**Kick-off: 3 kW AC servo motor, 180 mm flange, built-in encoder, no brake**

Our customer sells automation parts through its own web shop to machine builders and repair shops. It wants a mid-priced replacement motor, 12,000 a year. Motors travel singly by parcel carrier. The shaft must arrive clean and unmarked, with its key still in place.

**Duty**
- 3 kW at 1500 rpm: 19.1 Nm continuous, 57.3 Nm peak, 3000 rpm top speed.
- Supply: 400 V class three-phase drive, 13 A continuous and 40 A peak (rms).
- Shaft load: 1470 N radial at the middle of the shaft extension, with 490 N axial either way. Main bearings: 20,000 h at 1500 rpm under both.
- Air from 0 to 40 °C. IP65 with plugs fitted. Some motors bolt to oil-filled gearboxes.
- Position: 2^20 counts a turn, over the drive's 5 V, RS-485 encoder port.

**Fixed interfaces**
- Flange 180 mm square; four M12 bolts on a 200 mm circle; pilot 150 h7, 8 mm high.
- Shaft 35 h6, tip 79 mm from the mounting face; key 10 x 8 x 63 mm; M12 end thread, 25 mm deep. Hubs up to 63 mm long are drawn against a shoulder.
- Existing cable sets with MIL-DTL-5015 plugs: shell 28 for power, shell 24 for the encoder.

**Limits**
- At most 225 mm behind the mounting face.
- Connectors at most 170 mm from the shaft axis, without plugs.
- At most 22 kg, since one person fits it.

**Service**
Repair shops must be able to change the shaft seal and the encoder without opening the main motor body.

Vertical axes have their own brakes. Processes and suppliers are open.

# The design

**What the shaft and the drive ask for**

The power agrees with the torque: 19.1 Nm x 157 rad/s = 3.0 kW. The radial load acts 44 mm in front of the mounting face. With bearing centres at 12 and 144 mm behind it, the front bearing carries 1470 x 188/132 = 2094 N and the rear one 624 N.

**Decisions**

1. **A short, wide motor.** The stator bore is 97 mm and the stack 88 mm long. Torque goes roughly with bore squared times length, so a slim motor with a 70 mm bore would need 88 x (97/70)² = 169 mm of stack. It would end 283 mm behind the face, against 225 allowed. The wide one ends at 202.3 mm, over the encoder receptacle's flange.

2. **Twelve wound teeth, ten magnet poles.** Each coil has 58 turns of 1.25 mm wire. Two coils in series and two such pairs in parallel make a phase of 116 turns. With an assumed 0.86 T in the gap, torque per ampere is 1.5 x 5 x 0.933 x 116 x (0.86 x 0.096 x 0.088/5) x √2 = 1.67 Nm. That means about 11.5 A rated and 34.6 A peak, inside the drive's 13 A and 40 A.

3. **A closed stator ring, needle-wound.** Separate teeth would pack more copper but add joints in the iron. With a closed ring the rotor sheet also comes out of the stator's bore, from the same strip. The price is a 4 mm slot mouth for the needle. The field turns at 250 Hz at top speed, so the sheet is M400-50A electrical steel, 0.5 mm thick. Sheet of 0.35 mm would lose less but needs 251 pieces a stack instead of 176.

4. **Magnets glued and banded.** At 3000 rpm a 27 g magnet pulls outward with 0.027 x 314² x 0.0455 = 121 N, only 0.11 MPa on its bond. Two layers of aramid tape hold it if the bond fails: 10 x 121/(2π x 44 x 0.4) = 11 MPa, of several hundred. The air gap left is 0.6 mm.

5. **An extruded aluminium housing.** Its section is constant, so one die forms the body, the screw ports and the corner recesses for the mounting bolts. It holds about 0.84 litres of metal: 2.3 kg in aluminium, 6.6 kg in steel, which would take the motor past 22 kg. A die casting with 1 degree of draft would leave 2.2 mm a side to bore away over 124 mm.

6. **The stator held by shrink fit alone.** The core is 165.3 ±0.06 in a 165 H6 bore, so the grip is 0.215 to 0.36 mm. At 100 °C the aluminium outgrows the steel by 0.15 mm and leaves at least 0.06. Pressure is 70,000 x 0.06/165 x 7/82.5 = 2.2 MPa at the 7 mm wall. With friction of 0.1 that holds about 800 Nm, somewhat less as the core gives, against 57.3.

7. **Fixed bearing in front, floating bearing behind.** The hub needs a shoulder on the 35 mm shaft, so the front bearing has a 40 mm bore: a 6208. The rear bearing's wave spring adds an estimated 75 N of thrust, so the equivalent load is 0.56 x 2094 + 1.91 x 565 = 2.25 kN. With a rating of about 29 kN, life is (29/2.25)³ million turns, or 23,800 h. A circlip, a shaft collar, the shoulder of its seat and a screwed retainer take thrust both ways. The 6206 behind slides against a wave spring as the housing grows. Both run in steel rings cast into the shields, since a bare aluminium seat loosens when warm.

8. **A C45 shaft.** The circlip groove, 37.5 mm across, is its weakest place near the front bearing. Bending there is 32 x 1470 x 47/(π x 37.5³) = 13 MPa. A notch factor of 4 makes it 53, of the 250 or so that C45 bears in fatigue. The shoulder leaves 70 mm for the hub.

9. **An encoder on its own bearings.** A disc fixed to the motor shaft, read from the shield, would be simpler. Over the 170 mm from front bearing to disc, however, aluminium outgrows steel by 170 x 11.5e-6 x 60 = 0.12 mm, a large part of a 0.3 mm reading gap. The encoder body therefore rides on the disc's hub, and a flat spring only stops it turning. The disc's 1024 lines, each divided by 1024, give 2^20 counts. An offset of 0.002 mm at the 16 mm track radius is still 21 counts, so the error is mapped and stored.

10. **Sealing at each joint.** O-rings on both spigots are squeezed by 22%. Flat gaskets 1 mm thick are squeezed to 0.8; those of cover, pedestal and power receptacle lie in recesses, so metal meets metal and earths the parts. The shaft seal's sprung lip faces the load, against gearbox oil.

11. **The power connector on a pedestal.** Its room takes a slack loop of lead, so the receptacle can be lifted and soldered.

12. **Shipping caps.** A soft LDPE sleeve covers shaft and key. Four ribs grip the shaft, and a 58 mm brim covers the seal's lip. A push-on cap closes each receptacle, whose pins would otherwise lie open to dirt.

**How the pieces are made at 12,000 a year**

- Front shield: A356, gravity die cast, because its thick lobes would trap gas in pressure casting; seat and spigot turned in one chucking.
- Rear shield, cover, pedestal: A380, pressure die cast, joint faces machined. The rear shield's 17 fins add about 0.02 m² of cooling surface.
- Laminations, bearing retainer, spring mount: stamped.
- Tooth insulators and dust ring: moulded PBT-GF30. Slot liners and wedges: creased polyester film.
- Shaft, balance rings, encoder body and hub: turned; the shaft's seal track is hardened and ground.
- Connection ring and encoder board: FR4, etched.
- Bought: bearings, seal, O-rings, magnets, glass disc, receptacles and their caps, fasteners. The power receptacle has a long barrel.

**Wiring**

Three 2.5 mm² leads run from the connection ring through a grommet to the power contacts. The earth lead has its own screw on bare housing metal. Five thin wires join the encoder board's keyed plug to the second receptacle, with a loop that lets the cover be laid aside.

**Order of assembly**

1. Bond the stator stack, insulate, wind, solder on the connection ring, test and varnish.
2. Heat the housing to 180 °C and lower it over the stator. Fit the grommet when cool and draw the leads out.
3. Press rotor stacks and balance rings onto the shaft; bond and band the magnets; balance.
4. Press the rear bearing onto the shaft. Fit the front bearing and retainer in the front shield, press this onto the shaft, and add the circlip through the seal bore.
5. Guide the rotor in with a fixture; fit the rear shield, then the seal.
6. Fit earth lead, pedestal and power receptacle.
7. Screw the encoder's hub to the shaft, then its mount to the shield.
8. Plug in, measure the encoder's angle to the magnets, close the cover, test; add key, label and caps.

**Service:** the seal is changed from the front, once the key is out. The encoder comes off after the cover, its plug, one hub screw and two mount screws.

**Check against the brief**

- Torque, speed and current: rated torque met by calculation. Saturation at peak and the voltage under load at 3000 rpm must be worked out; unloaded it is 1.67 x 314/√3 = 303 V of 400. All to be tested.
- Continuous duty in 40 °C air: to be tested; the housing is estimated at 82 °C.
- Bearing life: 23,800 h in fatigue against 20,000, met; grease life to be worked out and tested.
- Flange 180 mm with holes on 200, pilot 150 h7 x 8, shaft 35 h6 x 79, key 10 x 8 x 63 and end thread M12 x 25: met. Hub length: met, 70 mm for 63.
- Plugs: threads met; pin patterns, and engagement on the long power barrel, to be tested with the cable sets.
- Length: met, 202.3 mm. Connector reach: met, 154.1 mm of 170, or 155.3 mm with the shipping cap on.
- Mass: 19.6 kg by the sum of the pieces, under 22; to be weighed.
- IP65 and gearbox oil: to be tested.
- Resolution and encoder port: missed so far. The disc allows 2^20 counts by calculation, and the port is wired for 5 V and RS-485, but the model doesn't have the board's interpolating, memory and line-driver circuits, nor the 3.3 V supply for its detector. Before release they must be designed to the drive's protocol and fitted on the encoder board, whose area and 5 V supply are still to be checked for them; both points are then to be tested on the drive.
- Seal service: met. Encoder service: the motor body stays shut, but a new encoder's angle must be measured again; a way for repair shops to do and store that must be designed.
- Shaft protection: carton drop to be tested, also for the key, a press fit. The receptacles' caps keep dirt out but are too thin to take a blow, so a moulded pulp tray, not in the model yet, must carry the motor by its housing and keep both receptacles clear of the carton.
- Cost: not costed.

**Limits and open points**

- The corner recesses take M12 socket heads on small 20 mm washers, with 0.5 mm to spare; full washers do not fit.
- Lasting running at 3000 rpm may bring the nitrile seal to about 115 °C and shorten its life. It needs an FKM seal, unless the buyer rules such running out.
- The tightest shrink fit, when cold, brings the housing wall near its yield stress: 70,000 x 0.4/165 = 170 MPa at 0 °C, about 6063-T6's minimum. The core's oversize or its tolerance must be cut.
- The winding has no temperature sensor; overload protection rests with the drive. The buyer must be asked whether that is enough; if not, a thermistor must go in.
- The front casting may keep small pores round its hub; the foundry must work out its feeding.

design.py (build123d, millimetres) builds the pieces and their assembly, and ends with product, the parts list, where each made piece names the folder of its shop programs. Its other words: bodies: what moves as one, the first standing still; joins: how the copies of a body hold; joints: a tree, each at 0 in the pose drawn; loose: taken away before the rest moves; cables: drawn only; order: each copy with the way it comes from, and how far; show: about six seconds of the product at work; stands: false if it is held, hung or bolted down; mounted: what a wall, door or bench holds; in_place: wound, tied or threaded where it sits; carries: the load of its use; yearly: how many are made in a year; spec: the ratings, loads, sizes and flows of such a product; drives: what moves each axis; tools: tool points with their payload; tolerances: datums, sizes and fits that matter, by piece. Part 1 of 2:

FILE: design.py
"""AC servo motor, 3 kW at 1500 rpm, 400 V class, 180 mm flange, with a 20-bit encoder and no brake.

Round pieces are built about their own z axis. Stations (names that end in _AT) are measured along the
shaft from the mounting face toward the rear; both connectors look along -x.
"""

import functools
import math

from build123d import *


# Frame
FRAME = 180
HALF = FRAME / 2
FLANGE_R, FLANGE_T, FLANGE_DRAFT = 20, 14, 3
MOUNT_PCD, MOUNT_HOLE = 200, 13.5  # for four M12 bolts
PILOT_D, PILOT_H, PILOT_CHAMFER = 150, 8, 0.8  # h7
PILOT_STEPS = [(68, 6.5), (58, 4.5), (46.5, 6), (39, 7.5)]  # radius, and the height from there inward
PILOT_HOLE, PILOT_HOLE_DEPTH = 5.5, 4
NOTCH, NOTCH_ROOT, LOBE_R = 59.5, 67, 5  # the recessed corners take ISO 4762 M12 heads on ISO 7092 washers
GROOVES, GROOVE_W, GROOVE_DEPTH = (37.5, 45.5), 4.5, 2
HOUSING_AT, REAR_AT, END_AT = 24, 148, 202.1
HOUSING_L = REAR_AT - HOUSING_AT
BODY_PCD, BODY_ANGLE = 186, 33.5  # M8 body screws
BODY_HOLE, BODY_SINK, BODY_SINK_DEPTH, BODY_THREAD = 9, 16, 8.5, 23
BORE, FRONT_BORE, BORE_LEAD = 165, 163, 0.7  # H6 and H7; the stator stops on the step between them
VOID_D = 11  # lightens the four lobes without a screw
DOWEL_D, DOWEL_L, DOWEL_R, DOWEL_ANGLE, DOWEL_DEPTH = 4, 10, 90, 68, 6.5
DOWEL_PLAY, DOWEL_SLIP = 4.2, 4.2  # the hole in each shield and its depth
SPIGOT_PLAY, SPIGOT_L, SPIGOT_WALL = 0.08, 6, 4  # f7
ORING_UNDER, ORING_CORD = 5, 2  # each ring is so much smaller inside than its bore
ORING_DEPTH, ORING_W, ORING_LAND = 1.55, 2.8, 1.4  # squeezed by 22%
LEAD = 0.5  # lead-in chamfers
STOCK, POURED_STOCK = 0.5, 1  # left on the machined faces of pressure and gravity die castings
PORT = 6.8  # the extrusion's screw ports, M8 core size

# Bearings and seal: bore, outside, width
FRONT_BEARING, REAR_BEARING, ENCODER_BEARING, OIL_SEAL = (40, 80, 18), (30, 62, 16), (12, 21, 5), (40, 62, 7)
FRONT_BEARING_AT, REAR_BEARING_AT, SEAL_AT = 3, 136, -7
HUB_AT = FRONT_BEARING_AT + FRONT_BEARING[2]
SEAT_WALL, SEAT_LIP, SEAT_KEY, SEAT_STOCK = 4, 1.5, 4, 0.5  # steel rings cast into the shields, and bored there
WAVE_ROOM, ENCODER_WAVE_ROOM, WAVE_PRELOAD, WAVES = 3, 2, 0.2, 4
REAR_WAVE, ENCODER_WAVE = (52, 61, 0.5, WAVE_ROOM), (17.6, 20.6, 0.2, ENCODER_WAVE_ROOM)  # bore, outside, strip, fitted height
FRONT_SEAT = (FRONT_BEARING[1] + 0.01, FRONT_BEARING[2], 73)  # H6 bore, depth, shoulder; the retainer shuts the ring in
REAR_SEAT = (REAR_BEARING[1] + 0.02, REAR_BEARING[2] + WAVE_ROOM, 51)  # H7, the ring floats
CIRCLIP_GROOVE, CIRCLIP_W, CIRCLIP_T = 37.5, 1.85, 1.75  # DIN 471 for 40
RETAINER_PCD, RETAINER_ANGLE = 106, 60  # in line with the three holes in the pilot's front
RETAINER_T, RETAINER_D, RETAINER_EAR, RETAINER_HOLE, RETAINER_THREAD = 4, 96, 9, 5.5, 13.5
RETAINER_RELIEF = 4  # the threads start so deep in their bosses: each M5 stretches over 8, and keeps its preload

# Inside the front shield
FRONT_HUB_D, FRONT_FLOOR, FRONT_LEDGE, FRONT_RIB_AT, RIB_T, RETAINER_BOSS = 98, 0.5, 5.5, 17, 4.5, 12
SEAL_STOP = 58

# Rear shield, from its joint face
REAR_T, REAR_FLOOR, REAR_HUB_D, REAR_HOLE = 7, 2, 79, 22
FINS, FIN_IN, FIN_OUT, FIN_H, FIN_T, FIN_DRAFT = 20, 61, 82, 28, 5.5, 2.5
PAD_H, DOME_H, DOME_D, POST_H, POST_D, POST_R, POST_THREAD = 9.5, 12.5, 82.4, 18, 8, 35, 5.5
COVER_BOSS, COVER_BOSS_AT = 9, -3

# Shaft
SHAFT_D, TIP_AT = 35, -79  # h6
SHOULDER_AT = -PILOT_H - 1  # a hub drawn home on it clears the pilot and the seal
SHOULDER_D, TRACK_LEAD = 38, 20  # the seal slides back first from a sleeve of this size up a cone of this angle
KEY_W, KEY_H, KEY_L, KEYWAY_DEPTH = 10, 8, 63, 5  # DIN 6885
KEY_FIT = 0.02  # tight in its P9 keyway
KEY_ANGLE = 100
TIP_THREAD, TIP_THREAD_L, TIP_DRILL_L = 12, 25, 32
TIP_CENTRE, STUB_CENTRE = 13.5, 4.8  # the mouths of the 60 degree centres
TRACK_D, COLLAR_D, CORE_BORE, STEP_D, NECK_D, STUB_D = 39.9, 50, 45, 37, 20, 7.98
K5, CORE_FIT, BALANCE_FIT = 0.01, 0.06, 0.09  # interference in the bearings, the rotor core and the balance rings
NECK_AT, STUB_AT, STUB_END_AT, STUB_THREAD_L, STUB_DRILL_L = 153, 164, 176, 12, 15

# Stator
STACK_AT, STACK_L, SHEET = 39, 88, 0.5
SHEETS = round(STACK_L / SHEET)
STACK_END_AT = STACK_AT + STACK_L
TEETH, STATOR_BORE, TOOTH_W, SHOE, YOKE, SLOT_R = 12, 97, 14, 51, 72, 0.5
SLOT_MOUTH = 4  # passes a winding needle 3 wide
SHRINK, RIM_BAND = 0.3, 0.06  # the core over the housing's bore, and its stamped rim's tolerance each way; it grips in a housing at 125 C
STOP_AT = STACK_AT - 0.2
PEG_R, PEG_HOLE, PEG_L = 77, 3, 3
LINER_T, LINER_R, LINER_SHOE, LINER_YOKE = 0.35, 0.2, 11.5, 18
LINER_LAP = 3  # liners and wedges stand so far out of the core: the creepage path from wire to iron
LINER_L = STACK_L + 2 * LINER_LAP
WEDGE_T, WEDGE_EDGE = 0.5, 8  # the edge is measured from the tooth's middle
SADDLE_R, CHEEK_T, CHEEK_W, CHEEK_IN_H, CHEEK_OUT_H, FOOT_W = 1.5, 2, 20, 9.5, 11.5, 8
SADDLE_T = LINER_LAP + SADDLE_R
COIL_IN, COIL_OUT = (SHOE + 1, 4.2), (YOKE - 0.6, 6.4)  # radius and build: three layers at the shoe, five at the yoke
WIRE_D, TAIL_R, TAIL_PITCH = 1.25, 68, 10
RING_D, RING_ID, RING_T, TAIL_HOLE = 156, 104, 2, 1.6
RING_AT = STACK_END_AT + CHEEK_OUT_H
LEAD_R, LEAD_PITCH, LEAD_HOLE, LEAD_D, LEAD_BEND = 73, 7, 2.5, 2.3, 7.2

# Rotor
POLES, CORE_D, STAGGER = 10, 87, 3
MAGNET_T, MAGNET_EDGE, MAGNET_ARC = 4, 1.4, 33
CORE_RIB_W, CORE_RIB_H, CORE_HOLE, CORE_HOLE_PCD = 2, 1, 5, 60
ROTOR_D, BAND_T = CORE_D + 2 * MAGNET_T, 0.4
BALANCE_D, BALANCE_T, BALANCE_HOLE, BALANCE_PCD = 86, 5, 6, 72
BALANCE_BORE = CORE_BORE + CORE_FIT - BALANCE_FIT

# Shipping cap and label
CAP_WALL, CAP_DRAFT, CAP_PLAY, CAP_BRIM = 1.2, 1, 0.3, 58  # wide enough for the 35 mm shaft
CAP_KEY_W, CAP_KEY_TOP = 10.6, 25
CAP_RIB_R, CAP_RIB_L, CAP_GRIP = 0.7, 12, 0.2  # four ribs inside grip the shaft, and the wall gives
LABEL_AT, LABEL_W, LABEL_L, LABEL_T = 45, 38, 68, 0.2

# Power pedestal
POWER_AT = 120
PEDESTAL_W, PEDESTAL_H, PEDESTAL_R = 53, 33.5, 4
FLANK_RIB_W, FLANK_RIB_OUT, FLANK_RIB_H, FLANK_RIB_PITCH = 5, 3.5, 30, 27  # two on each flank
BASE_L, BASE_W, BASE_T, BASE_SCREWS = 56, 73, 5, (42, 63)
PEDESTAL_ROOM, PEDESTAL_TOP, PEDESTAL_BOSS, PEDESTAL_BOSS_L, PEDESTAL_THREAD, BASE_THREAD = 46, 4, 3, 12.5, 8, 8
WINDOW_AT, WINDOW_L, WINDOW_W = 131, 26, 12
GROMMET_WALL, GROMMET_L, GROMMET_LIP, GROMMET_GRIP = 1.5, 7, 1, 0.2
EARTH_AT, EARTH_SIDE = 110, -16
GASKET_T, GASKET_GAP = 1, 0.8  # as cut, and as squeezed
# All gaskets but the signal receptacle's lie in recesses GASKET_GAP deep, so that the screws draw bare metal onto bare metal
GASKET_W, RECESS_W, RECESS_R = 3, 4.5, 3.5
BASE_RECESS, TOP_RECESS = 53.6, 50  # in the pedestal

# MIL-DTL-5015 box receptacles: flange, hole pitch, flange thickness, thread, barrel length, tail diameter
POWER_SHELL = (50.8, 39.7, 3.6, 44.45, 27, 41.3)  # size 28, 1 3/4-18 UNS; this barrel is 6.4 longer than the standard's
SIGNAL_SHELL = (44.5, 34.9, 3.6, 38.1, 20.6, 34.9)  # size 24, 1 1/2-18 UNEF
SHELL_HOLE = 3.7
SHELL_CAP_WALL, SHELL_CAP_L, SHELL_CAP_GRIP = 1.2, 12, 0.1  # shipping caps, pushed over the barrels
SHELL_WALL, SHELL_TAIL, SHELL_DEPTH, PIN_L, CUP_L, PIN_PITCH = 2.2, 8, 18, 15, 7, 10  # tails and cups
SIGNAL_RINGS = ((5, 5), (11, 11))  # radius and number of the 16 contacts

# Encoder cover
COVER_AT = REAR_AT + PAD_H
COVER_H = END_AT - COVER_AT
COVER_D, COVER_WALL, COVER_RIM_D, COVER_RIM_T, COVER_EAR, COVER_THREAD = 89, 3, 96, 5, 5.5, 8.5
DRUM_SCREWS, NOSE_SCREW, COVER_EDGE = (58, 86), (-70, 30), 2.5
NOSE, NOSE_W, NOSE_WALL, NOSE_THREAD, SIGNAL_AT, COVER_DRAFT = 79, 48, 6.5, 4, 180, 1.5

# Encoder
MOUNT_AT, MOUNT_T = REAR_AT + POST_H, 0.4
MOUNT_D, MOUNT_W, MOUNT_L, MOUNT_BORE, MOUNT_TAB, MOUNT_SCREW_R = 80, 68, 66, 40, 8, 15
BLADE_W, BLADE_SPAN, BLADE_SLIT = 1, 30, 1.6
ENCODER_AT, ENCODER_D, ENCODER_BOSS, ENCODER_BOSS_H, ENCODER_LIP_D = MOUNT_AT + MOUNT_T, 54, 39, 1, 18.5
ENCODER_TOP_AT, ENCODER_THREAD, ENCODER_SEAT = 180, 6.5, ENCODER_BEARING[1] + 0.03
SPINDLE_L, SPACER_D = 2 * ENCODER_BEARING[2] + ENCODER_WAVE_ROOM, 14
ENCODER_L = ENCODER_TOP_AT - ENCODER_AT
HUB_BORE, HUB_L, HUB_SHOULDER, HUB_FLANGE, DISC_AT, HUB_TOP_AT = 8, SPINDLE_L + 1, 14.5, 22, 182.5, 187
DISC_D, DISC_T, DISC_PLAY = 38, 1, 0.2  # the play lets its track be centred on the bearings
READ_GAP, RETICLE_T, DETECTOR_W, DETECTOR_H = 0.3, 0.5, 4, 1  # a beam within 3 degrees blurs by 0.03 over the gap, a third of a line's pitch
LAMP_D, LAMP_FLANGE, LAMP_FLANGE_T, LAMP_H, LAMP_LEG = 4.7, 5.4, 0.3, 6.5, 4  # TO-46 with a lens
LAMP_HOLE, LAMP_SINK_D, LAMP_SINK = 4.75, 5.6, 6.5
LAMP_R, LAMP_WAY_R, LAMP_WAY, LAMP_PAD_HOLE = 16, 23, 3, 0.8
DUST_WALL, DUST_BOSS, BOARD_SCREW_R, BOARD_SCREW_ANGLE, BOARD_T = 1.6, 5.6, 23.2, 0, 1.6
BOARD_BORE = ENCODER_BEARING[0] + 0.8  # the hub runs through it, and so shuts the disc's room
RETICLE_AT = DISC_AT + DISC_T + READ_GAP
BOARD_AT = RETICLE_AT + RETICLE_T + DETECTOR_H
DUST_H = BOARD_AT - ENCODER_TOP_AT
SOCKET_W, SOCKET_L, SOCKET_H, SOCKET_R, SOCKET_PITCH = 10.75, 4.1, 4.25, 22.5, 1.25  # JST GH, five ways

# Serrated lock washers DIN 6798 A: bore, outside, thickness when flat
WASHER_M3, WASHER_M4 = (3.2, 6, 0.4), (4.3, 8, 0.5)

ON_BASE, UNDER_TOP = (Align.CENTER, Align.CENTER, Align.MIN), (Align.CENTER, Align.CENTER, Align.MAX)


def polar(r, angle):
    return (r * math.cos(math.radians(angle)), r * math.sin(math.radians(angle)))


def spots(r, count, start=0):
    """Evenly spaced points on a circle."""
    return [polar(r, start + 360 * k / count) for k in range(count)]


def corners(a, b):
    """The corners of an a by b rectangle."""
    return [(i * a / 2, j * b / 2) for i, j in ((1, 1), (-1, 1), (-1, -1), (1, -1))]


def turned_by(point, angle):
    c, s = polar(1, angle)
    return (point[0] * c - point[1] * s, point[0] * s + point[1] * c, *point[2:])


def lean(height, angle):
    return height * math.tan(math.radians(angle))


def outline(points, plane=Plane.XY):
    """A sketch through corners (x, y) or (x, y, radius)."""
    with BuildSketch(plane) as sketch:
        with BuildLine():
            Polyline([p[:2] for p in points], close=True)
        make_face()
        for radius in sorted({p[2] for p in points if len(p) > 2}):
            rounded = [p[:2] for p in points if p[2:] == (radius,)]
            fillet([v for v in sketch.vertices() if any(math.dist((v.X, v.Y), p) < 1e-5 for p in rounded)], radius)
    return sketch.sketch


def half_section(points):
    """A sketch through (radius, z) corners, to be revolved about z."""
    return outline(points, Plane.XZ)


def drafted(sketch, z, height, angle):
    """The sketch, laid at z and drawn out by height (downward if negative), narrowing by the draft angle."""
    with BuildPart() as part:
        extrude(Pos(0, 0, z) * sketch, abs(height), dir=(0, 0, math.copysign(1, height)))
        draft(part.faces().filter_by(Axis.Z, reverse=True), Plane((0, 0, z), z_dir=(0, 0, math.copysign(1, height))), angle)
    return part.part


def rounded_box(length, width, radius, at=(0, 0)):
    with BuildSketch() as sketch:
        with Locations(at):
            RectangleRounded(length, width, radius)
    return sketch.sketch


def blind_hole(d, depth, core=None, core_depth=None):
    """A drilled hole from z = 0 downward, ending in the drill's point; with core, it is tapped d to depth."""
    r, floor = (core or d) / 2, core_depth or depth
    tapped = [(d / 2, -depth), (r, -depth)] if core else []
    with BuildPart() as hole:
        revolve(half_section([(0, 0), (d / 2, 0), *tapped, (r, -floor), (0, -floor - lean(r, 20))]), Axis.Z)
    return hole.part


def facing_down(x, y, z):
    return Location((x, y, z), (180, 0, 0))


BODY_SCREWS = spots(BODY_PCD / 2, 4, BODY_ANGLE)
VOIDS = spots(BODY_PCD / 2, 4, 90 - BODY_ANGLE)
MOUNT_HOLES = spots(MOUNT_PCD / 2, 4, 45)
DOWEL = polar(DOWEL_R, DOWEL_ANGLE)
RETAINER_SCREWS = spots(RETAINER_PCD / 2, 3, RETAINER_ANGLE)
TOOTH_ANGLES = [(k + 0.5) * 360 / TEETH for k in range(TEETH)]
TAILS = [turned_by((TAIL_R, side * TAIL_PITCH / 2), a) for a in TOOTH_ANGLES for side in (-1, 1)]
LEADS = [(-LEAD_R, k * LEAD_PITCH) for k in (-1, 0, 1)]
NOSE_SCREWS = [(NOSE_SCREW[0], side * NOSE_SCREW[1]) for side in (1, -1)]
COVER_SCREWS = corners(*DRUM_SCREWS) + NOSE_SCREWS
POSTS = spots(POST_R, 2, 90)
MOUNT_SCREWS = spots(MOUNT_SCREW_R, 2)
BOARD_SCREWS = spots(BOARD_SCREW_R, 3, BOARD_SCREW_ANGLE)
SIGNAL_PINS = [p for r, count in SIGNAL_RINGS for p in spots(r, count, 180)]


def body_corners(grooved=False):
    """The body's outline: a square whose corners are recessed for the mounting bolts."""
    points = []
    for quarter in range(4):
        side = []
        if grooved and quarter % 2 == 0:
            for middle in sorted([-g for g in GROOVES] + list(GROOVES)):
                a, b, floor = middle - GROOVE_W / 2, middle + GROOVE_W / 2, HALF - GROOVE_DEPTH
                side += [(HALF, a, 0.6), (floor, a, 1), (floor, b, 1), (HALF, b, 0.6)]
        side += [(HALF, NOTCH, LOBE_R), (NOTCH_ROOT, NOTCH, 2), (NOTCH, NOTCH_ROOT, 2), (NOTCH, HALF, LOBE_R)]
        points += [turned_by(p, 90 * quarter) for p in side]
    return points


def spigot_section(bore, face, way):
    """What the lathe takes off a shield's joint face and spigot; way is +1 if the spigot points to +z."""
    r, root, inside = (bore - SPIGOT_PLAY) / 2, bore / 2 - ORING_DEPTH, bore / 2 - SPIGOT_WALL - 2
    points = [(FRAME, 0), (r, 0), (r, ORING_LAND), (root, ORING_LAND), (root, ORING_LAND + ORING_W), (r, ORING_LAND + ORING_W),
              (r, SPIGOT_L - LEAD), (r - LEAD, SPIGOT_L), (inside, SPIGOT_L), (inside, SPIGOT_L + 2), (FRAME, SPIGOT_L + 2)]
    return half_section([(x, face + way * z) for x, z in points])


def seat_outside(seat):
    """A seat ring's outer contour, from its back to its mouth; the casting keys into the groove."""
    r, length = round(seat[0]) / 2 + SEAT_WALL, seat[1] + SEAT_LIP
    a, b = (length - SEAT_KEY) / 2, (length + SEAT_KEY) / 2
    return [(r, 0), (r, a), (r - 1, a), (r - 1, b), (r, b), (r, length)]


def seat_inside(seat, stock=0):
    """Its inner contour, from the mouth to the shoulder's edge; with stock, as it goes into the die."""
    bore, depth, shoulder = seat
    r, length, floor = bore / 2 - stock, depth + SEAT_LIP, SEAT_LIP + stock
    return [(r + LEAD, length), (r, length - LEAD), (r, floor), (shoulder / 2, floor)]


def seat_ring(seat, stock=0):
    with BuildPart() as ring:
        revolve(half_section([(seat[2] / 2, 0), *seat_outside(seat), *seat_inside(seat, stock)]), Axis.Z)
    return ring.part


def make_front_seat():
    return seat_ring(FRONT_SEAT)


def make_rear_seat():
    return seat_ring(REAR_SEAT)


FRONT_SEAT_AT = FRONT_BEARING_AT - SEAT_LIP
REAR_SEAT_AT = REAR_BEARING_AT + REAR_SEAT[1] + SEAT_LIP


@functools.cache
def front_shield_casting():
    stock = POURED_STOCK
    pilot, spigot, top = PILOT_D / 2 + stock, FRONT_BORE / 2 + stock, HOUSING_AT + SPIGOT_L
    hub, wall, hub_top = FRONT_HUB_D / 2, FRONT_BORE / 2 - SPIGOT_WALL, HUB_AT + stock
    front, height = [(pilot + 0.4, -stock), (pilot, -PILOT_H)], PILOT_H
    for r, inner in PILOT_STEPS:
        front += [(r + 0.4, -height, 0.5), (r - 0.4, -inner, 0.5)]
        height = inner
    seat = [(r, FRONT_SEAT_AT + z) for r, z in seat_outside(FRONT_SEAT)]
    seal, stop = OIL_SEAL[1] / 2 - stock, SEAL_STOP / 2 - stock
    with BuildPart() as shield:
        add(drafted(rounded_box(FRAME, FRAME, FLANGE_R), FLANGE_T, -FLANGE_T - stock, FLANGE_DRAFT))
        add(drafted(outline(body_corners()), FLANGE_T, HOUSING_AT + stock - FLANGE_T, 1.5))
        # Pilot and spigot
        revolve(half_section([(0, -height), *front[::-1], (pilot + 0.4, FLANGE_T), (spigot + 0.4, HOUSING_AT), (spigot, top), (0, top)]), Axis.Z)
        # The room for the coil ends, round the bearing hub
        revolve(half_section([(wall, top), (wall - 0.9, FRONT_LEDGE, 2), (pilot - 6, FRONT_LEDGE, 2), (pilot - 11, FRONT_FLOOR, 2),
                              (hub + 0.9, FRONT_FLOOR, 2), (hub, hub_top), (0, hub_top), (0, top)]), Axis.Z, mode=Mode.SUBTRACT)
        # Ribs, and bosses for the retainer's screws
        with PolarLocations(0, 6, RETAINER_ANGLE):
            add(drafted(rounded_box(wall - hub + 5, RIB_T + 0.5, 1.5, ((wall + hub) / 2, 0)), -1, FRONT_RIB_AT + 1, 2.5))
        with Locations([(*p, -1) for p in RETAINER_SCREWS]):
            Cone(RETAINER_BOSS / 2 + 0.5, RETAINER_BOSS / 2 - 0.5, hub_top + 1, align=ON_BASE)
        # The steel seat's room, and the cored hole for the seal
        revolve(half_section([(0, -PILOT_H), (seal, -PILOT_H), (seal - 0.5, -stock), (stop, -stock), (stop - 0.2, FRONT_SEAT_AT), *seat,
                              (seat[-1][0] + 0.1, hub_top), (0, hub_top)]), Axis.Z, mode=Mode.SUBTRACT)
        # Cores in the heavy lobes, and cored leads for the bolt holes
        with Locations([(*p, FRONT_LEDGE) for p in VOIDS]):
            Cone(VOID_D / 2 - 0.4, VOID_D / 2 + 0.5, HOUSING_AT + stock - FRONT_LEDGE, align=ON_BASE, mode=Mode.SUBTRACT)
        with Locations([(*p, -stock) for p in MOUNT_HOLES]):
            Cone(MOUNT_HOLE / 2 - 1.8, MOUNT_HOLE / 2 - 1, FLANGE_T + stock, align=ON_BASE, mode=Mode.SUBTRACT)
        with Locations([(*p, -stock) for p in BODY_SCREWS]):
            Cone(BODY_SINK / 2 - 1, BODY_SINK / 2 - 1.5, BODY_SINK_DEPTH, align=ON_BASE, mode=Mode.SUBTRACT)
        with Locations([(*p, BODY_SINK_DEPTH - stock) for p in BODY_SCREWS]):
            Cone(BODY_HOLE / 2 - 1.7, BODY_HOLE / 2 - 1, HOUSING_AT - BODY_SINK_DEPTH + 2 * stock, align=ON_BASE, mode=Mode.SUBTRACT)
    return shield.part


def make_front_shield():
    pilot, seal, face = PILOT_D / 2, OIL_SEAL[1] / 2, -PILOT_STEPS[-1][1]
    with BuildPart() as shield:
        add(front_shield_casting())
        # Mounting face and pilot
        revolve(half_section([(FRAME, 0), (pilot, 0), (pilot, PILOT_CHAMFER - PILOT_H), (pilot - PILOT_CHAMFER - 1, -PILOT_H - 1), (FRAME, -PILOT_H - 1)]), Axis.Z, mode=Mode.SUBTRACT)
        # Seal bore, H8 for DIN 3760
        revolve(half_section([(0, face - 1), (seal + LEAD + 1, face - 1), (seal, face + LEAD), (seal, SEAL_AT + OIL_SEAL[2]), (SEAL_STOP / 2, SEAL_AT + OIL_SEAL[2]),
                              (SEAL_STOP / 2, FRONT_BEARING_AT), (0, FRONT_BEARING_AT)]), Axis.Z, mode=Mode.SUBTRACT)
        revolve(spigot_section(FRONT_BORE, HOUSING_AT, 1), Axis.Z, mode=Mode.SUBTRACT)
        with Locations((0, 0, HUB_AT)):
            Cylinder(RETAINER_PCD / 2 + RETAINER_BOSS, 2, align=ON_BASE, mode=Mode.SUBTRACT)
        with Locations(MOUNT_HOLES):
            Hole(MOUNT_HOLE / 2)
        with Locations([facing_down(*p, 0) for p in BODY_SCREWS]):
            CounterBoreHole(BODY_HOLE / 2, BODY_SINK / 2, BODY_SINK_DEPTH)
        with Locations([facing_down(*p, -PILOT_STEPS[1][1] - 1) for p in RETAINER_SCREWS]):
            add(blind_hole(PILOT_HOLE, PILOT_HOLE_DEPTH + 1), mode=Mode.SUBTRACT)
        with Locations([(*p, HUB_AT) for p in RETAINER_SCREWS]):
            add(blind_hole(RETAINER_HOLE, RETAINER_RELIEF), mode=Mode.SUBTRACT)
            add(blind_hole(5, RETAINER_THREAD, 4.2, RETAINER_THREAD + 3), mode=Mode.SUBTRACT)
        with Locations((*DOWEL, HOUSING_AT)):
            add(blind_hole(DOWEL_PLAY, DOWEL_SLIP), mode=Mode.SUBTRACT)
    return shield.part


SIDE = Plane((-HALF, 0, 0), x_dir=(0, 0, 1), z_dir=(-1, 0, 0))  # the connector face: x runs along the shaft
BASE_HOLES = [(POWER_AT - HOUSING_AT + a, b) for a, b in corners(*BASE_SCREWS)]


def bore_contour():
    """The housing's bore from its rear face to its front, with a lead-in for each O-ring."""
    rear, front, stop = BORE / 2, FRONT_BORE / 2, STOP_AT - HOUSING_AT
    return [(rear + BORE_LEAD, HOUSING_L), (rear, HOUSING_L - 2 * BORE_LEAD), (rear, stop), (front, stop - rear + front), (front, 2 * BORE_LEAD), (front + BORE_LEAD, 0)]


def make_housing():
    with BuildPart() as housing:
        extrude(outline(body_corners(grooved=True)), HOUSING_L, dir=(0, 0, 1))
        revolve(half_section([(0, 0), *bore_contour()[::-1], (0, HOUSING_L)]), Axis.Z, mode=Mode.SUBTRACT)
        with Locations(VOIDS):
            Hole(VOID_D / 2)
        with Locations(BODY_SCREWS):
            Hole(PORT / 2)
        with Locations([(*p, z) for p in BODY_SCREWS for z in (0, HOUSING_L - BODY_THREAD)]):
            Cylinder(4, BODY_THREAD, align=ON_BASE, mode=Mode.SUBTRACT)
        with Locations(facing_down(*DOWEL, 0), Location((*DOWEL, HOUSING_L))):
            add(blind_hole(DOWEL_D, DOWEL_DEPTH, DOWEL_D - 0.2, DOWEL_DEPTH + 1), mode=Mode.SUBTRACT)
        # Under the pedestal: its four screws, the earth screw and the window for the phase leads
        with Locations([SIDE.location * Pos(*p) for p in BASE_HOLES]):
            add(blind_hole(4, BASE_THREAD, 3.3, BASE_THREAD + 2.2), mode=Mode.SUBTRACT)
        with BuildSketch(SIDE):
            with Locations((EARTH_AT - HOUSING_AT, EARTH_SIDE)):
                Circle(2)
            with Locations((WINDOW_AT - HOUSING_AT, 0)):
                SlotOverall(WINDOW_L, WINDOW_W, rotation=90)
        extrude(amount=-15, mode=Mode.SUBTRACT)
    return housing.part


def keyhole(d, width, reach, ears=0, blend=3, corner=2):
    """The encoder cover's plan: a circle with a nose toward the receptacle, and ears for its screws."""
    with BuildSketch() as sketch:
        Circle(d / 2)
        with Locations((-reach / 2, 0)):
            Rectangle(reach, width)
        if ears:
            for x, y in corners(*DRUM_SCREWS):
                SlotCenterPoint((0.75 * x, 0.75 * y), (x, y), 2 * ears)
            for x, y in NOSE_SCREWS:
                SlotCenterPoint((x, 0.75 * y), (x, y), 2 * ears)
            fillet([v for v in sketch.vertices() if abs(abs(v.Y) - width / 2) < 1e-4 and abs(v.X - NOSE_SCREW[0]) < ears + 1e-4], 1)
        fillet([v for v in sketch.vertices() if abs(math.hypot(v.X, v.Y) - d / 2) < 1e-4 and abs(v.Y) > 1], blend)
        fillet(sketch.vertices().group_by(Axis.X)[0], corner)
    return sketch.sketch


def cover_rim(grow=0):
    return keyhole(COVER_RIM_D + 2 * grow, NOSE_W + COVER_RIM_D - COVER_D + 2 * grow, NOSE + grow, COVER_EAR + grow)


def cover_room(grow=0):
    return keyhole(COVER_D - 2 * COVER_WALL + 2 * grow, NOSE_W - 2 * COVER_WALL + 2 * grow, NOSE - NOSE_WALL + grow, corner=2 + grow)


FIN_ANGLES = [a for a in range(0, 360, 360 // FINS) if abs(a - 180) > 360 / FINS]


@functools.cache
def rear_shield_casting():
    spigot, wall, hub = BORE / 2 + STOCK, BORE / 2 - SPIGOT_WALL, REAR_HUB_D / 2
    end, mouth, dome = -SPIGOT_L, REAR_BEARING_AT - REAR_AT, DOME_D / 2 + STOCK
    seat = [(r, REAR_SEAT_AT - REAR_AT - z) for r, z in seat_outside(REAR_SEAT)]
    with BuildPart() as shield:
        add(drafted(outline(body_corners()), -STOCK, REAR_T + STOCK, 2))
        revolve(half_section([(0, end), (spigot, end), (spigot + 0.4, -STOCK), (0, -STOCK)]), Axis.Z)
        # The pad and pilot for the encoder cover, and the posts for the spring mount
        add(drafted(cover_rim(0.5), REAR_T, PAD_H + STOCK - REAR_T, 5))
        revolve(half_section([(0, PAD_H), (dome + 0.2, PAD_H), (dome, DOME_H - 1.5), (dome - 1.5, DOME_H), (0, DOME_H)]), Axis.Z)
        with Locations([(*p, DOME_H) for p in POSTS]):
            Cone(POST_D / 2 + 0.4, POST_D / 2, POST_H + STOCK - DOME_H, align=ON_BASE)
        # Cooling fins; three are left out under the receptacle
        fin = drafted(rounded_box(FIN_OUT - FIN_IN, FIN_T, FIN_T / 2 - 0.5, ((FIN_OUT + FIN_IN) / 2, 0)), REAR_T, FIN_H, FIN_DRAFT)
        with Locations([Rot(0, 0, a) for a in FIN_ANGLES]):
            add(fin)
        rim = next(f for f in shield.faces().filter_by(Plane.XY) if abs(f.center().Z - REAR_T) < 1e-3)
        fillet([e for wire in rim.inner_wires() for e in wire.edges()], 0.8)
        # The room for the connection ring, the bearing hub, and bosses for the cover's screws
        revolve(half_section([(0, end), (wall, end), (wall - 0.6, REAR_FLOOR, 2), (0, REAR_FLOOR)]), Axis.Z, mode=Mode.SUBTRACT)
        revolve(half_section([(0, mouth), (hub - 0.3, mouth, 1), (hub + 0.5, REAR_FLOOR, 2), (hub + 4, REAR_FLOOR), (hub + 4, REAR_FLOOR + 1), (0, REAR_FLOOR + 1)]), Axis.Z)
        with Locations([(*p, COVER_BOSS_AT) for p in COVER_SCREWS]):
            Cone(COVER_BOSS / 2, COVER_BOSS / 2 + 0.4, REAR_FLOOR + 1 - COVER_BOSS_AT, align=ON_BASE)
        # The steel seat's room, and cored holes for the shaft and the screws
        revolve(half_section([(0, mouth), *seat[::-1], (REAR_HOLE / 2, seat[0][1]), (REAR_HOLE / 2 + 0.4, DOME_H), (0, DOME_H)]), Axis.Z, mode=Mode.SUBTRACT)
        with Locations([(*p, -STOCK) for p in BODY_SCREWS]):
            Cone(BODY_HOLE / 2 - 0.8, BODY_HOLE / 2 - 0.3, REAR_T + STOCK, align=ON_BASE, mode=Mode.SUBTRACT)
        with Locations([(*p, PAD_H + STOCK) for p in COVER_SCREWS]):
            Cone(1.2, 1.55, COVER_THREAD - 1, align=UNDER_TOP, mode=Mode.SUBTRACT)
    return shield.part


def make_rear_shield():
    with BuildPart() as shield:
        add(rear_shield_casting())
        revolve(spigot_section(BORE, 0, -1), Axis.Z, mode=Mode.SUBTRACT)
        with BuildSketch(Plane.XY.offset(PAD_H)):
            add(cover_rim(0.8))
            Circle(DOME_D / 2, mode=Mode.SUBTRACT)
        extrude(amount=DOME_H - PAD_H, mode=Mode.SUBTRACT)
        with Locations([(*p, POST_H) for p in POSTS]):
            Cylinder(POST_D, 1, align=ON_BASE, mode=Mode.SUBTRACT)
            add(blind_hole(3, POST_THREAD, 2.5, POST_THREAD + 1.5), mode=Mode.SUBTRACT)
        with Locations([(*p, PAD_H) for p in COVER_SCREWS]):
            add(blind_hole(4, COVER_THREAD, 3.3, COVER_THREAD + 1.5), mode=Mode.SUBTRACT)
        with Locations(BODY_SCREWS):
            Hole(BODY_HOLE / 2)
        with Locations(facing_down(*DOWEL, 0)):
            add(blind_hole(DOWEL_PLAY, DOWEL_SLIP), mode=Mode.SUBTRACT)
    return shield.part


NOSE_FACE = Plane((-NOSE, 0, SIGNAL_AT - COVER_AT), x_dir=(0, 0, 1), z_dir=(-1, 0, 0))


@functools.cache
def cover_casting():
    reach = NOSE + STOCK + lean(COVER_H, 1)
    with BuildPart() as cover:
        add(drafted(keyhole(COVER_D, NOSE_W, reach - 0.2, corner=COVER_EDGE + 1.5), 0, COVER_H, 1))
        fillet(cover.edges().group_by(Axis.Z)[-1], COVER_EDGE)
        add(drafted(keyhole(COVER_RIM_D, NOSE_W + COVER_RIM_D - COVER_D, reach + 0.7, COVER_EAR), -STOCK, COVER_RIM_T + STOCK, 2))
        rim = next(f for f in cover.faces().filter_by(Plane.XY) if abs(f.center().Z - COVER_RIM_T) < 1e-3)
        fillet(rim.inner_wires()[0].edges(), 0.6)
        add(drafted(cover_room(), -STOCK, COVER_H - COVER_WALL + STOCK, COVER_DRAFT), mode=Mode.SUBTRACT)
        fillet([e for e in cover.edges() if abs(e.center().Z - COVER_H + COVER_WALL) < 1e-3], 0.8)
        add(nose_core(NOSE_WALL + 5), mode=Mode.SUBTRACT)
    return cover.part


def nose_core(length):
    """The hole for the encoder receptacle, which a side core forms."""
    with BuildPart(NOSE_FACE.offset(-NOSE_WALL - 2)) as core:
        Cone(SIGNAL_SHELL[5] / 2 + 0.1, SIGNAL_SHELL[5] / 2 + 0.1 + lean(length, 3.5), length, align=ON_BASE)
    return core.part


def make_encoder_cover():
    with BuildPart() as cover:
        add(cover_casting())
        split(bisect_by=Plane.XY, keep=Keep.TOP)
        split(bisect_by=NOSE_FACE, keep=Keep.BOTTOM)
        extrude(cover_room(RECESS_W), GASKET_GAP, mode=Mode.SUBTRACT)
        with Locations(COVER_SCREWS):
            Hole(2.25)
        # Blind, so that no water follows the screws
        with Locations([NOSE_FACE.location * Pos(*p) for p in corners(SIGNAL_SHELL[1], SIGNAL_SHELL[1])]):
            add(blind_hole(3, NOSE_THREAD, 2.5, NOSE_THREAD + 0.8), mode=Mode.SUBTRACT)
    return cover.part


def pedestal_room():
    """The pedestal's hollow, between the four bosses for the receptacle's screws."""
    with BuildSketch() as room:
        Rectangle(PEDESTAL_ROOM, PEDESTAL_ROOM)
        with Locations(corners(POWER_SHELL[1] + 10, POWER_SHELL[1] + 10)):
            RectangleRounded(10 + 2 * PEDESTAL_BOSS, 10 + 2 * PEDESTAL_BOSS, PEDESTAL_BOSS, mode=Mode.SUBTRACT)
        fillet([v for v in room.vertices() if max(abs(v.X), abs(v.Y)) > PEDESTAL_ROOM / 2 - 1e-3], 2)
    return room.sketch


@functools.cache
def pedestal_casting():
    with BuildPart() as pedestal:
        add(drafted(rounded_box(BASE_L, BASE_W, 5), -STOCK, BASE_T + STOCK, 2))
        add(drafted(rounded_box(PEDESTAL_W, PEDESTAL_W, PEDESTAL_R), BASE_T, PEDESTAL_H + STOCK - BASE_T, 1))
        with Locations(corners(FLANK_RIB_PITCH, PEDESTAL_W)):
            add(drafted(rounded_box(FLANK_RIB_W, 2 * FLANK_RIB_OUT, 2), BASE_T, FLANK_RIB_H - BASE_T, 1))
        base = next(f for f in pedestal.faces().filter_by(Plane.XY) if abs(f.center().Z - BASE_T) < 1e-3)
        fillet(base.inner_wires()[0].edges(), 0.8)
        add(drafted(pedestal_room(), -STOCK, PEDESTAL_H - PEDESTAL_TOP + STOCK, 1.7), mode=Mode.SUBTRACT)
        add(drafted(rounded_box(PEDESTAL_ROOM + 0.4, PEDESTAL_ROOM + 0.4, 2), -STOCK, PEDESTAL_H - PEDESTAL_BOSS_L + STOCK, 1.9), mode=Mode.SUBTRACT)
        with Locations([(*p, PEDESTAL_H + STOCK) for p in corners(POWER_SHELL[1], POWER_SHELL[1])]):
            Cone(0.9, 1.4, PEDESTAL_THREAD, align=UNDER_TOP, mode=Mode.SUBTRACT)
        with Locations((0, 0, PEDESTAL_H - PEDESTAL_TOP)):
            Cone(POWER_SHELL[5] / 2 + 0.3, POWER_SHELL[5] / 2 + 0.7, PEDESTAL_TOP + STOCK, align=ON_BASE, mode=Mode.SUBTRACT)
    return pedestal.part


def make_pedestal():
    with BuildPart() as pedestal:
        add(pedestal_casting())
        split(bisect_by=Plane.XY, keep=Keep.TOP)
        split(bisect_by=Plane.XY.offset(PEDESTAL_H), keep=Keep.BOTTOM)
        extrude(rounded_box(BASE_RECESS, BASE_RECESS, RECESS_R), GASKET_GAP, mode=Mode.SUBTRACT)
        with Locations((0, 0, PEDESTAL_H)):
            Hole(TOP_RECESS / 2, GASKET_GAP)
        with Locations(corners(*BASE_SCREWS)):
            Hole(2.25)
        with Locations([(*p, PEDESTAL_H) for p in corners(POWER_SHELL[1], POWER_SHELL[1])]):
            add(blind_hole(3, PEDESTAL_THREAD, 2.5, PEDESTAL_THREAD + 2), mode=Mode.SUBTRACT)
    return pedestal.part


def gasket(outside, opening, holes=(), hole=0):
    with BuildPart() as sheet:
        with BuildSketch():
            add(outside)
            add(opening, mode=Mode.SUBTRACT)
            if holes:
                with Locations(holes):
                    Circle(hole / 2, mode=Mode.SUBTRACT)
        extrude(amount=GASKET_T)
    return sheet.part


def disc(d):
    with BuildSketch() as sketch:
        Circle(d / 2)
    return sketch.sketch


def make_pedestal_gasket():
    side = PEDESTAL_ROOM + 2 * GASKET_W
    return gasket(rounded_box(side, side, 2 + GASKET_W), rounded_box(PEDESTAL_ROOM, PEDESTAL_ROOM, 2))


def make_cover_gasket():
    return gasket(cover_room(GASKET_W), cover_room())


def make_power_gasket():
    bore = POWER_SHELL[5] + 0.6
    return gasket(disc(bore + 2 * GASKET_W), disc(bore))


def make_signal_gasket():
    side, pitch, *_, tail = SIGNAL_SHELL
    return gasket(rounded_box(side, side, 4), disc(tail + 0.6), corners(pitch, pitch), 3.2)


def make_grommet():
    """Lines the housing's window; z = 0 is the connector face."""
    with BuildPart() as grommet:
        with BuildSketch():
            SlotOverall(WINDOW_L + 2 * GROMMET_GRIP, WINDOW_W + 2 * GROMMET_GRIP, rotation=90)
        extrude(amount=-GROMMET_L)
        chamfer(grommet.edges().group_by(Axis.Z)[0], LEAD)
        with BuildSketch():
            SlotOverall(WINDOW_L + 2 * GROMMET_WALL, WINDOW_W + 2 * GROMMET_WALL, rotation=90)
        extrude(amount=GROMMET_LIP)
        with BuildSketch():
            SlotOverall(WINDOW_L - 2 * GROMMET_WALL, WINDOW_W - 2 * GROMMET_WALL, rotation=90)
        extrude(amount=GROMMET_L, both=True, mode=Mode.SUBTRACT)
    return grommet.part


def make_label():
    with BuildPart() as label:
        extrude(rounded_box(LABEL_W, LABEL_L, 1.5), LABEL_T)
    return label.part


def shaft_steps():
    """The shaft's diameters, each with the station where it ends."""
    return [(SHAFT_D, SHOULDER_AT), (TRACK_D, FRONT_BEARING_AT - CIRCLIP_W), (CIRCLIP_GROOVE, FRONT_BEARING_AT), (FRONT_BEARING[0] + K5, HUB_AT),
            (COLLAR_D, STACK_AT - BALANCE_T), (CORE_BORE + CORE_FIT, STACK_END_AT + BALANCE_T + 1), (STEP_D, REAR_BEARING_AT),
            (REAR_BEARING[0] + K5, NECK_AT), (NECK_D, STUB_AT), (STUB_D, STUB_END_AT)]


def shaft_contour():
    """The shaft's outline from tip to stub, with a lead-in at each outer corner but the circlip groove's."""
    steps = shaft_steps()
    points = [(SHAFT_D / 2 - 1, TIP_AT), (SHAFT_D / 2, TIP_AT + 1)]
    for (d, z), (after, _) in zip(steps, steps[1:]):
        if CIRCLIP_GROOVE in (d, after):
            points += [(d / 2, z), (after / 2, z)]
        elif after == TRACK_D:
            points += [(d / 2, z), (SHOULDER_D / 2, z), (after / 2, z + lean((after - SHOULDER_D) / 2, 90 - TRACK_LEAD))]
        elif after > d:
            points += [(d / 2, z), (after / 2 - LEAD, z), (after / 2, z + LEAD)]
        else:
            points += [(d / 2, z - LEAD), (d / 2 - LEAD, z), (after / 2, z)]
    return points + [(STUB_D / 2, STUB_END_AT - LEAD), (STUB_D / 2 - LEAD, STUB_END_AT)]


KEY_FLOOR = Plane((SHAFT_D / 2 - KEYWAY_DEPTH, 0, TIP_AT), x_dir=(0, 0, 1), z_dir=(1, 0, 0))


def key_plan(width):
    with BuildSketch() as plan:
        SlotOverall(2 * (KEY_L - KEY_W / 2) + width, width)
        split(bisect_by=Plane.YZ, keep=Keep.TOP)
    return plan.sketch


def make_shaft():
    with BuildPart() as shaft:
        revolve(half_section([(0, TIP_AT), *shaft_contour(), (0, STUB_END_AT)]), Axis.Z)
        with Locations(facing_down(0, 0, TIP_AT)):
            add(blind_hole(TIP_THREAD, TIP_THREAD_L, 10.2, TIP_DRILL_L), mode=Mode.SUBTRACT)
            Cone(0, TIP_CENTRE / 2, lean(TIP_CENTRE / 2, 60), align=UNDER_TOP, mode=Mode.SUBTRACT)
        with Locations((0, 0, STUB_END_AT)):
            add(blind_hole(4, STUB_THREAD_L, 3.3, STUB_DRILL_L), mode=Mode.SUBTRACT)
            Cone(0, STUB_CENTRE / 2, lean(STUB_CENTRE / 2, 60), align=UNDER_TOP, mode=Mode.SUBTRACT)
        extrude(KEY_FLOOR * key_plan(KEY_W - KEY_FIT), KEY_H, mode=Mode.SUBTRACT)
    return shaft.part


def make_key():
    with BuildPart() as key:
        extrude(key_plan(KEY_W), KEY_H)
        chamfer(key.edges().group_by(Axis.Z)[-1], 0.4)
    return key.part


def cap_plan(wall):
    """The cap's section at the shaft's tip: a sleeve with a hood over the key."""
    r = (SHAFT_D + CAP_PLAY) / 2 + wall
    with BuildSketch() as plan:
        Circle(r)
        with Locations(((CAP_KEY_TOP + wall) / 2, 0)):
            RectangleRounded(CAP_KEY_TOP + wall, CAP_KEY_W + 2 * wall, 1.5 + wall)
        fillet([v for v in plan.vertices() if abs(math.hypot(v.X, v.Y) - r) < 1e-4 and v.X > 0], 3.4 - wall)
    return plan.sketch


CAP_L = SHOULDER_AT - TIP_AT


def make_shaft_cap():
    with BuildPart() as cap:
        add(drafted(cap_plan(CAP_WALL), -CAP_WALL, CAP_L + CAP_WALL, -CAP_DRAFT))
        fillet(cap.edges().group_by(Axis.Z)[0], 0.6 + CAP_WALL)
        with Locations((0, 0, CAP_L - CAP_WALL)):
            Cone(CAP_BRIM / 2 - 0.1, CAP_BRIM / 2, CAP_WALL, align=ON_BASE)
        fillet([e for e in cap.edges() if abs(e.center().Z - CAP_L + CAP_WALL) < 1e-3 and e.length < math.pi * (CAP_BRIM - 2)], 0.7)
        add(drafted(cap_plan(0), 0, CAP_L, -CAP_DRAFT), mode=Mode.SUBTRACT)
        fillet([e for e in cap.edges() if abs(e.center().Z) < 1e-3], 0.6)
        with Locations([(*p, -CAP_WALL / 2) for p in spots(SHAFT_D / 2 - CAP_GRIP + CAP_RIB_R, 4, 45)]):
            Cylinder(CAP_RIB_R, CAP_RIB_L, align=ON_BASE)
    return cap.part


def slot_corners():
    """One slot about the x axis, between two teeth, with its mouth running on into the bore."""
    half = 180 / TEETH
    shoe = (SHOE * math.sin(math.radians(half)) - SLOT_MOUTH / 2) / math.cos(math.radians(half))
    side = [(STATOR_BORE / 2 - 1, SLOT_MOUTH / 2)]
    side += [turned_by(p, half) for p in ((SHOE, -shoe, SLOT_R), (SHOE, -TOOTH_W / 2, SLOT_R), (YOKE, -TOOTH_W / 2, SLOT_R))]
    return [(p[0], -p[1], *p[2:]) for p in side] + [(YOKE / math.cos(math.radians(half)), 0, 2)] + side[::-1]


def make_stator_lamination():
    """A closed ring, wound by needle through the slots' mouths; the rotor's sheet comes out of its bore."""
    with BuildPart() as lamination:
        with BuildSketch():
            Circle((BORE + SHRINK) / 2)
            Circle(STATOR_BORE / 2, mode=Mode.SUBTRACT)
            with PolarLocations(0, TEETH):
                add(outline(slot_corners()), mode=Mode.SUBTRACT)
            with PolarLocations(PEG_R, TEETH, TOOTH_ANGLES[0]):
                Circle(PEG_HOLE / 2, mode=Mode.SUBTRACT)
        extrude(amount=SHEET)
    return lamination.part

def make_slot_liner():
    """A film channel along one flank of a tooth, whose legs reach past the coil; x from the middle of the flank, y away from it."""
    x, t, r = (YOKE - SHOE) / 2, LINER_T, LINER_R
    shoe, yoke = LINER_SHOE - TOOTH_W / 2, LINER_YOKE - TOOTH_W / 2
    with BuildPart() as liner:
        extrude(outline([(-x, shoe), (-x, 0, r + t), (x, 0, r + t), (x, yoke), (x - t, yoke), (x - t, t, r), (t - x, t, r), (t - x, shoe)]), LINER_L / 2, both=True)
    return liner.part


def make_slot_wedge():
    """A creased strip that shuts a slot's mouth behind the needle, and laps the liner on each shoe; x is the distance from the motor's axis."""
    half = 180 / TEETH
    under, over = ([turned_by((x, -WEDGE_EDGE), half), (x / math.cos(math.radians(half)), 0), turned_by((x, WEDGE_EDGE), -half)] for x in (SHOE + LINER_T, SHOE + LINER_T + WEDGE_T))
    with BuildPart() as wedge:
        extrude(outline(under + over[::-1]), LINER_L / 2, both=True)
    return wedge.part


def saddle_room(wall):
    """The hollow under a tooth insulator's saddle."""
    return drafted(rounded_box(YOKE - SHOE - wall, TOOTH_W - 2 * wall, 1, ((SHOE + YOKE) / 2, 0)), 0, SADDLE_T - wall, 1)


def make_tooth_insulator():
    """Sits on a tooth's end, inside the liners' overhang, and lifts the wire over it; x is the distance from the motor's axis."""
    with BuildPart() as insulator:
        flank = TOOTH_W / 2 - lean(SADDLE_T, 1)
        extrude(outline([(-TOOTH_W / 2, 0), (TOOTH_W / 2, 0), (flank, SADDLE_T, SADDLE_R), (-flank, SADDLE_T, SADDLE_R)], Plane.YZ.offset(SHOE - 1)), YOKE - SHOE + 2, dir=(1, 0, 0))
        add(drafted(rounded_box(CHEEK_T, CHEEK_W + 2, 0.7, (SHOE - CHEEK_T / 2, 0)), 0, CHEEK_IN_H, 1))
        add(drafted(rounded_box(CHEEK_T, CHEEK_W, 0.7, (YOKE + CHEEK_T / 2, 0)), 0, CHEEK_OUT_H, 1))
        # A rib holds the wire off the inner cheek, and so keeps the wedges' way free
        add(drafted(rounded_box(2 * (COIL_IN[0] - SHOE), TOOTH_W / 2, 0.5, (SHOE, 0)), 0, CHEEK_IN_H, 1))
        add(drafted(rounded_box(PEG_R + 2 - YOKE, FOOT_W, 1, ((PEG_R + 4 + YOKE) / 2, 0)), 0, CHEEK_T, 1))
        add(saddle_room(CHEEK_T), mode=Mode.SUBTRACT)
        with Locations((PEG_R, 0, -PEG_L)):
            Cone(PEG_HOLE / 2 - 0.15, PEG_HOLE / 2 - 0.07, PEG_L, align=ON_BASE)
    return insulator.part


def make_coil():
    """58 turns round one tooth, with both tails standing up to the connection ring; z from the stack's front. The taper leaves the needle a lane of 4.6."""
    width, length, middle = TOOTH_W + 2 * LINER_T, STACK_L + 2 * SADDLE_T, (0, STACK_L / 2)
    with BuildPart() as coil:
        loft([Plane.YZ.offset(r) * rounded_box(width + 2 * build, length + 2 * build, SADDLE_R + build, middle) for r, build in (COIL_IN, COIL_OUT)], ruled=True)
        extrude(Plane.YZ * rounded_box(width, length, SADDLE_R, middle), YOKE, mode=Mode.SUBTRACT)
        with Locations([(TAIL_R, side * TAIL_PITCH / 2, STACK_L + SADDLE_T + 1) for side in (-1, 1)]):
            Cylinder(WIRE_D / 2, CHEEK_OUT_H + RING_T - SADDLE_T, align=ON_BASE)
    return coil.part


def make_connection_ring():
    with BuildPart() as ring:
        with BuildSketch():
            Circle(RING_D / 2)
            Circle(RING_ID / 2, mode=Mode.SUBTRACT)
            with Locations(TAILS):
                Circle(TAIL_HOLE / 2, mode=Mode.SUBTRACT)
            with Locations(LEADS):
                Circle(LEAD_HOLE / 2, mode=Mode.SUBTRACT)
        extrude(amount=RING_T)
    return ring.part


def make_rotor_lamination():
    with BuildPart() as lamination:
        with BuildSketch():
            Circle(CORE_D / 2)
            with PolarLocations(CORE_D / 2, POLES, 180 / POLES):
                RectangleRounded(2 * CORE_RIB_H, CORE_RIB_W, 0.3)
            Circle(CORE_BORE / 2, mode=Mode.SUBTRACT)
            with PolarLocations(CORE_HOLE_PCD / 2, POLES):
                Circle(CORE_HOLE / 2, mode=Mode.SUBTRACT)
        extrude(amount=SHEET)
    return lamination.part


def make_magnet():
    """A loaf that thins toward its edges, for a nearly sinusoidal field."""
    r, half = CORE_D / 2, MAGNET_ARC / 2
    with BuildPart() as magnet:
        with BuildSketch():
            with BuildLine():
                ThreePointArc(polar(r, -half), (r, 0), polar(r, half))
                Line(polar(r, half), polar(r + MAGNET_EDGE, half))
                ThreePointArc(polar(r + MAGNET_EDGE, half), (r + MAGNET_T, 0), polar(r + MAGNET_EDGE, -half))
                Line(polar(r + MAGNET_EDGE, -half), polar(r, -half))
            make_face()
        extrude(amount=STACK_L / 2, dir=(0, 0, 1))
    return magnet.part


def tube(outside, inside, length):
    with BuildPart() as part:
        Cylinder(outside / 2, length, align=ON_BASE)
        Hole(inside / 2)
    return part.part


def make_rotor_band():
    return tube(ROTOR_D + 2 * BAND_T, ROTOR_D, STACK_L)


def make_balance_ring():
    with BuildPart() as ring:
        add(tube(BALANCE_D, BALANCE_BORE, BALANCE_T))
        chamfer(ring.edges().filter_by(GeomType.CIRCLE), LEAD)
        with PolarLocations(BALANCE_PCD / 2, POLES):
            Hole(BALANCE_HOLE / 2)
    return ring.part


def make_bearing_retainer():
    with BuildPart() as retainer:
        with BuildSketch() as plan:
            Circle(RETAINER_D / 2)
            with Locations(RETAINER_SCREWS):
                Circle(RETAINER_EAR)
            fillet([v for v in plan.vertices() if abs(math.hypot(v.X, v.Y) - RETAINER_D / 2) < 1e-4 and abs(v.Y) > 1], 5)
            Circle(FRONT_SEAT[2] / 2, mode=Mode.SUBTRACT)
            with Locations(RETAINER_SCREWS):
                Circle(RETAINER_HOLE / 2, mode=Mode.SUBTRACT)
        extrude(amount=RETAINER_T)
    return retainer.part


def make_spring_mount():
    """A frame between two pairs of blades: those at the posts give along y, those at the encoder along x.
    It follows the shaft sideways at 200 N/mm, is softer still along it, and resists turning with 2500 Nm/rad."""
    inner, outer = MOUNT_BORE / 2, MOUNT_L / 2 - BLADE_W
    with BuildPart() as mount:
        with BuildSketch() as plan:
            Circle(MOUNT_D / 2)
            Rectangle(MOUNT_W, MOUNT_L, mode=Mode.INTERSECT)
            # The window, with a notch for the lamp's wires
            Circle(inner, mode=Mode.SUBTRACT)
            Rectangle(MOUNT_BORE, BLADE_SPAN, mode=Mode.SUBTRACT)
            SlotCenterPoint((0, LAMP_R), (0, LAMP_WAY_R), LAMP_WAY + 2, mode=Mode.SUBTRACT)
            # Tabs for the screws
            with PolarLocations(POST_R, 2, 90):
                RectangleRounded(MOUNT_TAB, MOUNT_TAB, 2)
            with PolarLocations(MOUNT_SCREW_R + MOUNT_TAB / 2, 2):
                RectangleRounded(2 * MOUNT_TAB, MOUNT_TAB, 2)
            # Slits that free the blades
            with PolarLocations(outer - BLADE_SLIT / 2, 2, 90):
                SlotOverall(BLADE_SPAN + BLADE_SLIT / 2, BLADE_SLIT, rotation=90, mode=Mode.SUBTRACT)
            with PolarLocations(inner + BLADE_W + BLADE_SLIT / 2, 2):
                SlotOverall(BLADE_SPAN + BLADE_SLIT / 2, BLADE_SLIT, rotation=90, mode=Mode.SUBTRACT)
            fillet([v for v in plan.vertices() if abs(abs(v.X) - inner) < 1e-4 or (abs(abs(v.Y) - MOUNT_L / 2) < 1e-4 and abs(v.X) < MOUNT_TAB)], 0.8)
            with Locations(POSTS + MOUNT_SCREWS):
                Circle(1.7, mode=Mode.SUBTRACT)
        extrude(amount=MOUNT_T)
    return mount.part


def make_encoder_body():
    r, seat, floor = ENCODER_D / 2, ENCODER_SEAT / 2, ENCODER_L - SPINDLE_L
    with BuildPart() as body:
        revolve(half_section([(ENCODER_LIP_D / 2, 0), (ENCODER_BOSS / 2, 0), (ENCODER_BOSS / 2, ENCODER_BOSS_H), (r - 0.3, ENCODER_BOSS_H), (r, ENCODER_BOSS_H + 0.3),
                              (r, ENCODER_L - 0.3), (r - 0.3, ENCODER_L), (seat + 0.3, ENCODER_L), (seat, ENCODER_L - 0.3), (seat, floor), (ENCODER_LIP_D / 2, floor)]), Axis.Z)
        with Locations([facing_down(*p, 0) for p in MOUNT_SCREWS]):
            add(blind_hole(3, ENCODER_THREAD, 2.5, ENCODER_THREAD + 2), mode=Mode.SUBTRACT)
        with Locations(BOARD_SCREWS):
            Hole(1.25)
        with Locations(facing_down(0, LAMP_R, 0)):
            CounterBoreHole(LAMP_HOLE / 2, LAMP_SINK_D / 2, LAMP_SINK)
        with Locations((0, LAMP_WAY_R)):
            Hole(LAMP_WAY / 2)
    return body.part


def hub_contour():
    """The hub's outside, with z from its shoulder on the bearings."""
    r, disc_seat, top = ENCODER_BEARING[0] / 2 + K5 / 2, DISC_AT - ENCODER_TOP_AT, HUB_TOP_AT - ENCODER_TOP_AT
    return [(r - 0.3, -HUB_L), (r, 0.3 - HUB_L), (r, 0), (HUB_SHOULDER / 2, 0), (HUB_SHOULDER / 2, 1), (HUB_FLANGE / 2, 1),
            (HUB_FLANGE / 2, disc_seat), (ENCODER_BEARING[0] / 2, disc_seat), (ENCODER_BEARING[0] / 2, top - 0.3), (ENCODER_BEARING[0] / 2 - 0.3, top)]


def make_encoder_hub():
    floor, top = STUB_END_AT - ENCODER_TOP_AT, HUB_TOP_AT - ENCODER_TOP_AT
    with BuildPart() as hub:
        revolve(half_section([*hub_contour(), (2.25, top), (2.25, floor), (HUB_BORE / 2, floor), (HUB_BORE / 2, 0.3 - HUB_L), (HUB_BORE / 2 + 0.3, -HUB_L)]), Axis.Z)
    return hub.part


def make_code_disc():
    return tube(DISC_D, ENCODER_BEARING[0] + DISC_PLAY, DISC_T)


def make_encoder_spacer():
    return tube(SPACER_D, ENCODER_BEARING[0] + 0.05, ENCODER_WAVE_ROOM)


def make_reticle():
    with BuildPart() as reticle:
        Box(DETECTOR_W, DETECTOR_W, RETICLE_T, align=ON_BASE)
    return reticle.part


def make_detector():
    with BuildPart() as detector:
        Box(DETECTOR_W, DETECTOR_W, DETECTOR_H, align=ON_BASE)
    return detector.part


def make_dust_ring():
    r = ENCODER_D / 2
    with BuildPart() as ring:
        revolve(half_section([(r, 0), (r - 0.1, DUST_H), (r - DUST_WALL + 0.1, DUST_H), (r - DUST_WALL, 0)]), Axis.Z)
        with Locations(BOARD_SCREWS):
            Cone(DUST_BOSS / 2 + 0.1, DUST_BOSS / 2, DUST_H, align=ON_BASE)
            Cone(1.35, 1.45, DUST_H, align=ON_BASE, mode=Mode.SUBTRACT)
    return ring.part


LAMP_PADS = [(side * 1.0, LAMP_WAY_R) for side in (-1, 1)]


def make_encoder_board():
    with BuildPart() as board:
        add(tube(ENCODER_D, BOARD_BORE, BOARD_T))
        with Locations(BOARD_SCREWS):
            Hole(1.35)
        with Locations(LAMP_PADS):
            Hole(LAMP_PAD_HOLE / 2)
    return board.part


# Bought parts, drawn to their catalogue sizes

def bearing_split(size):
    return size[0] + 0.32 * (size[1] - size[0])


def ball_row(size):
    """A deep-groove bearing's pitch radius and ball radius."""
    return (size[0] + size[1]) / 4, 0.15 * (size[1] - size[0])
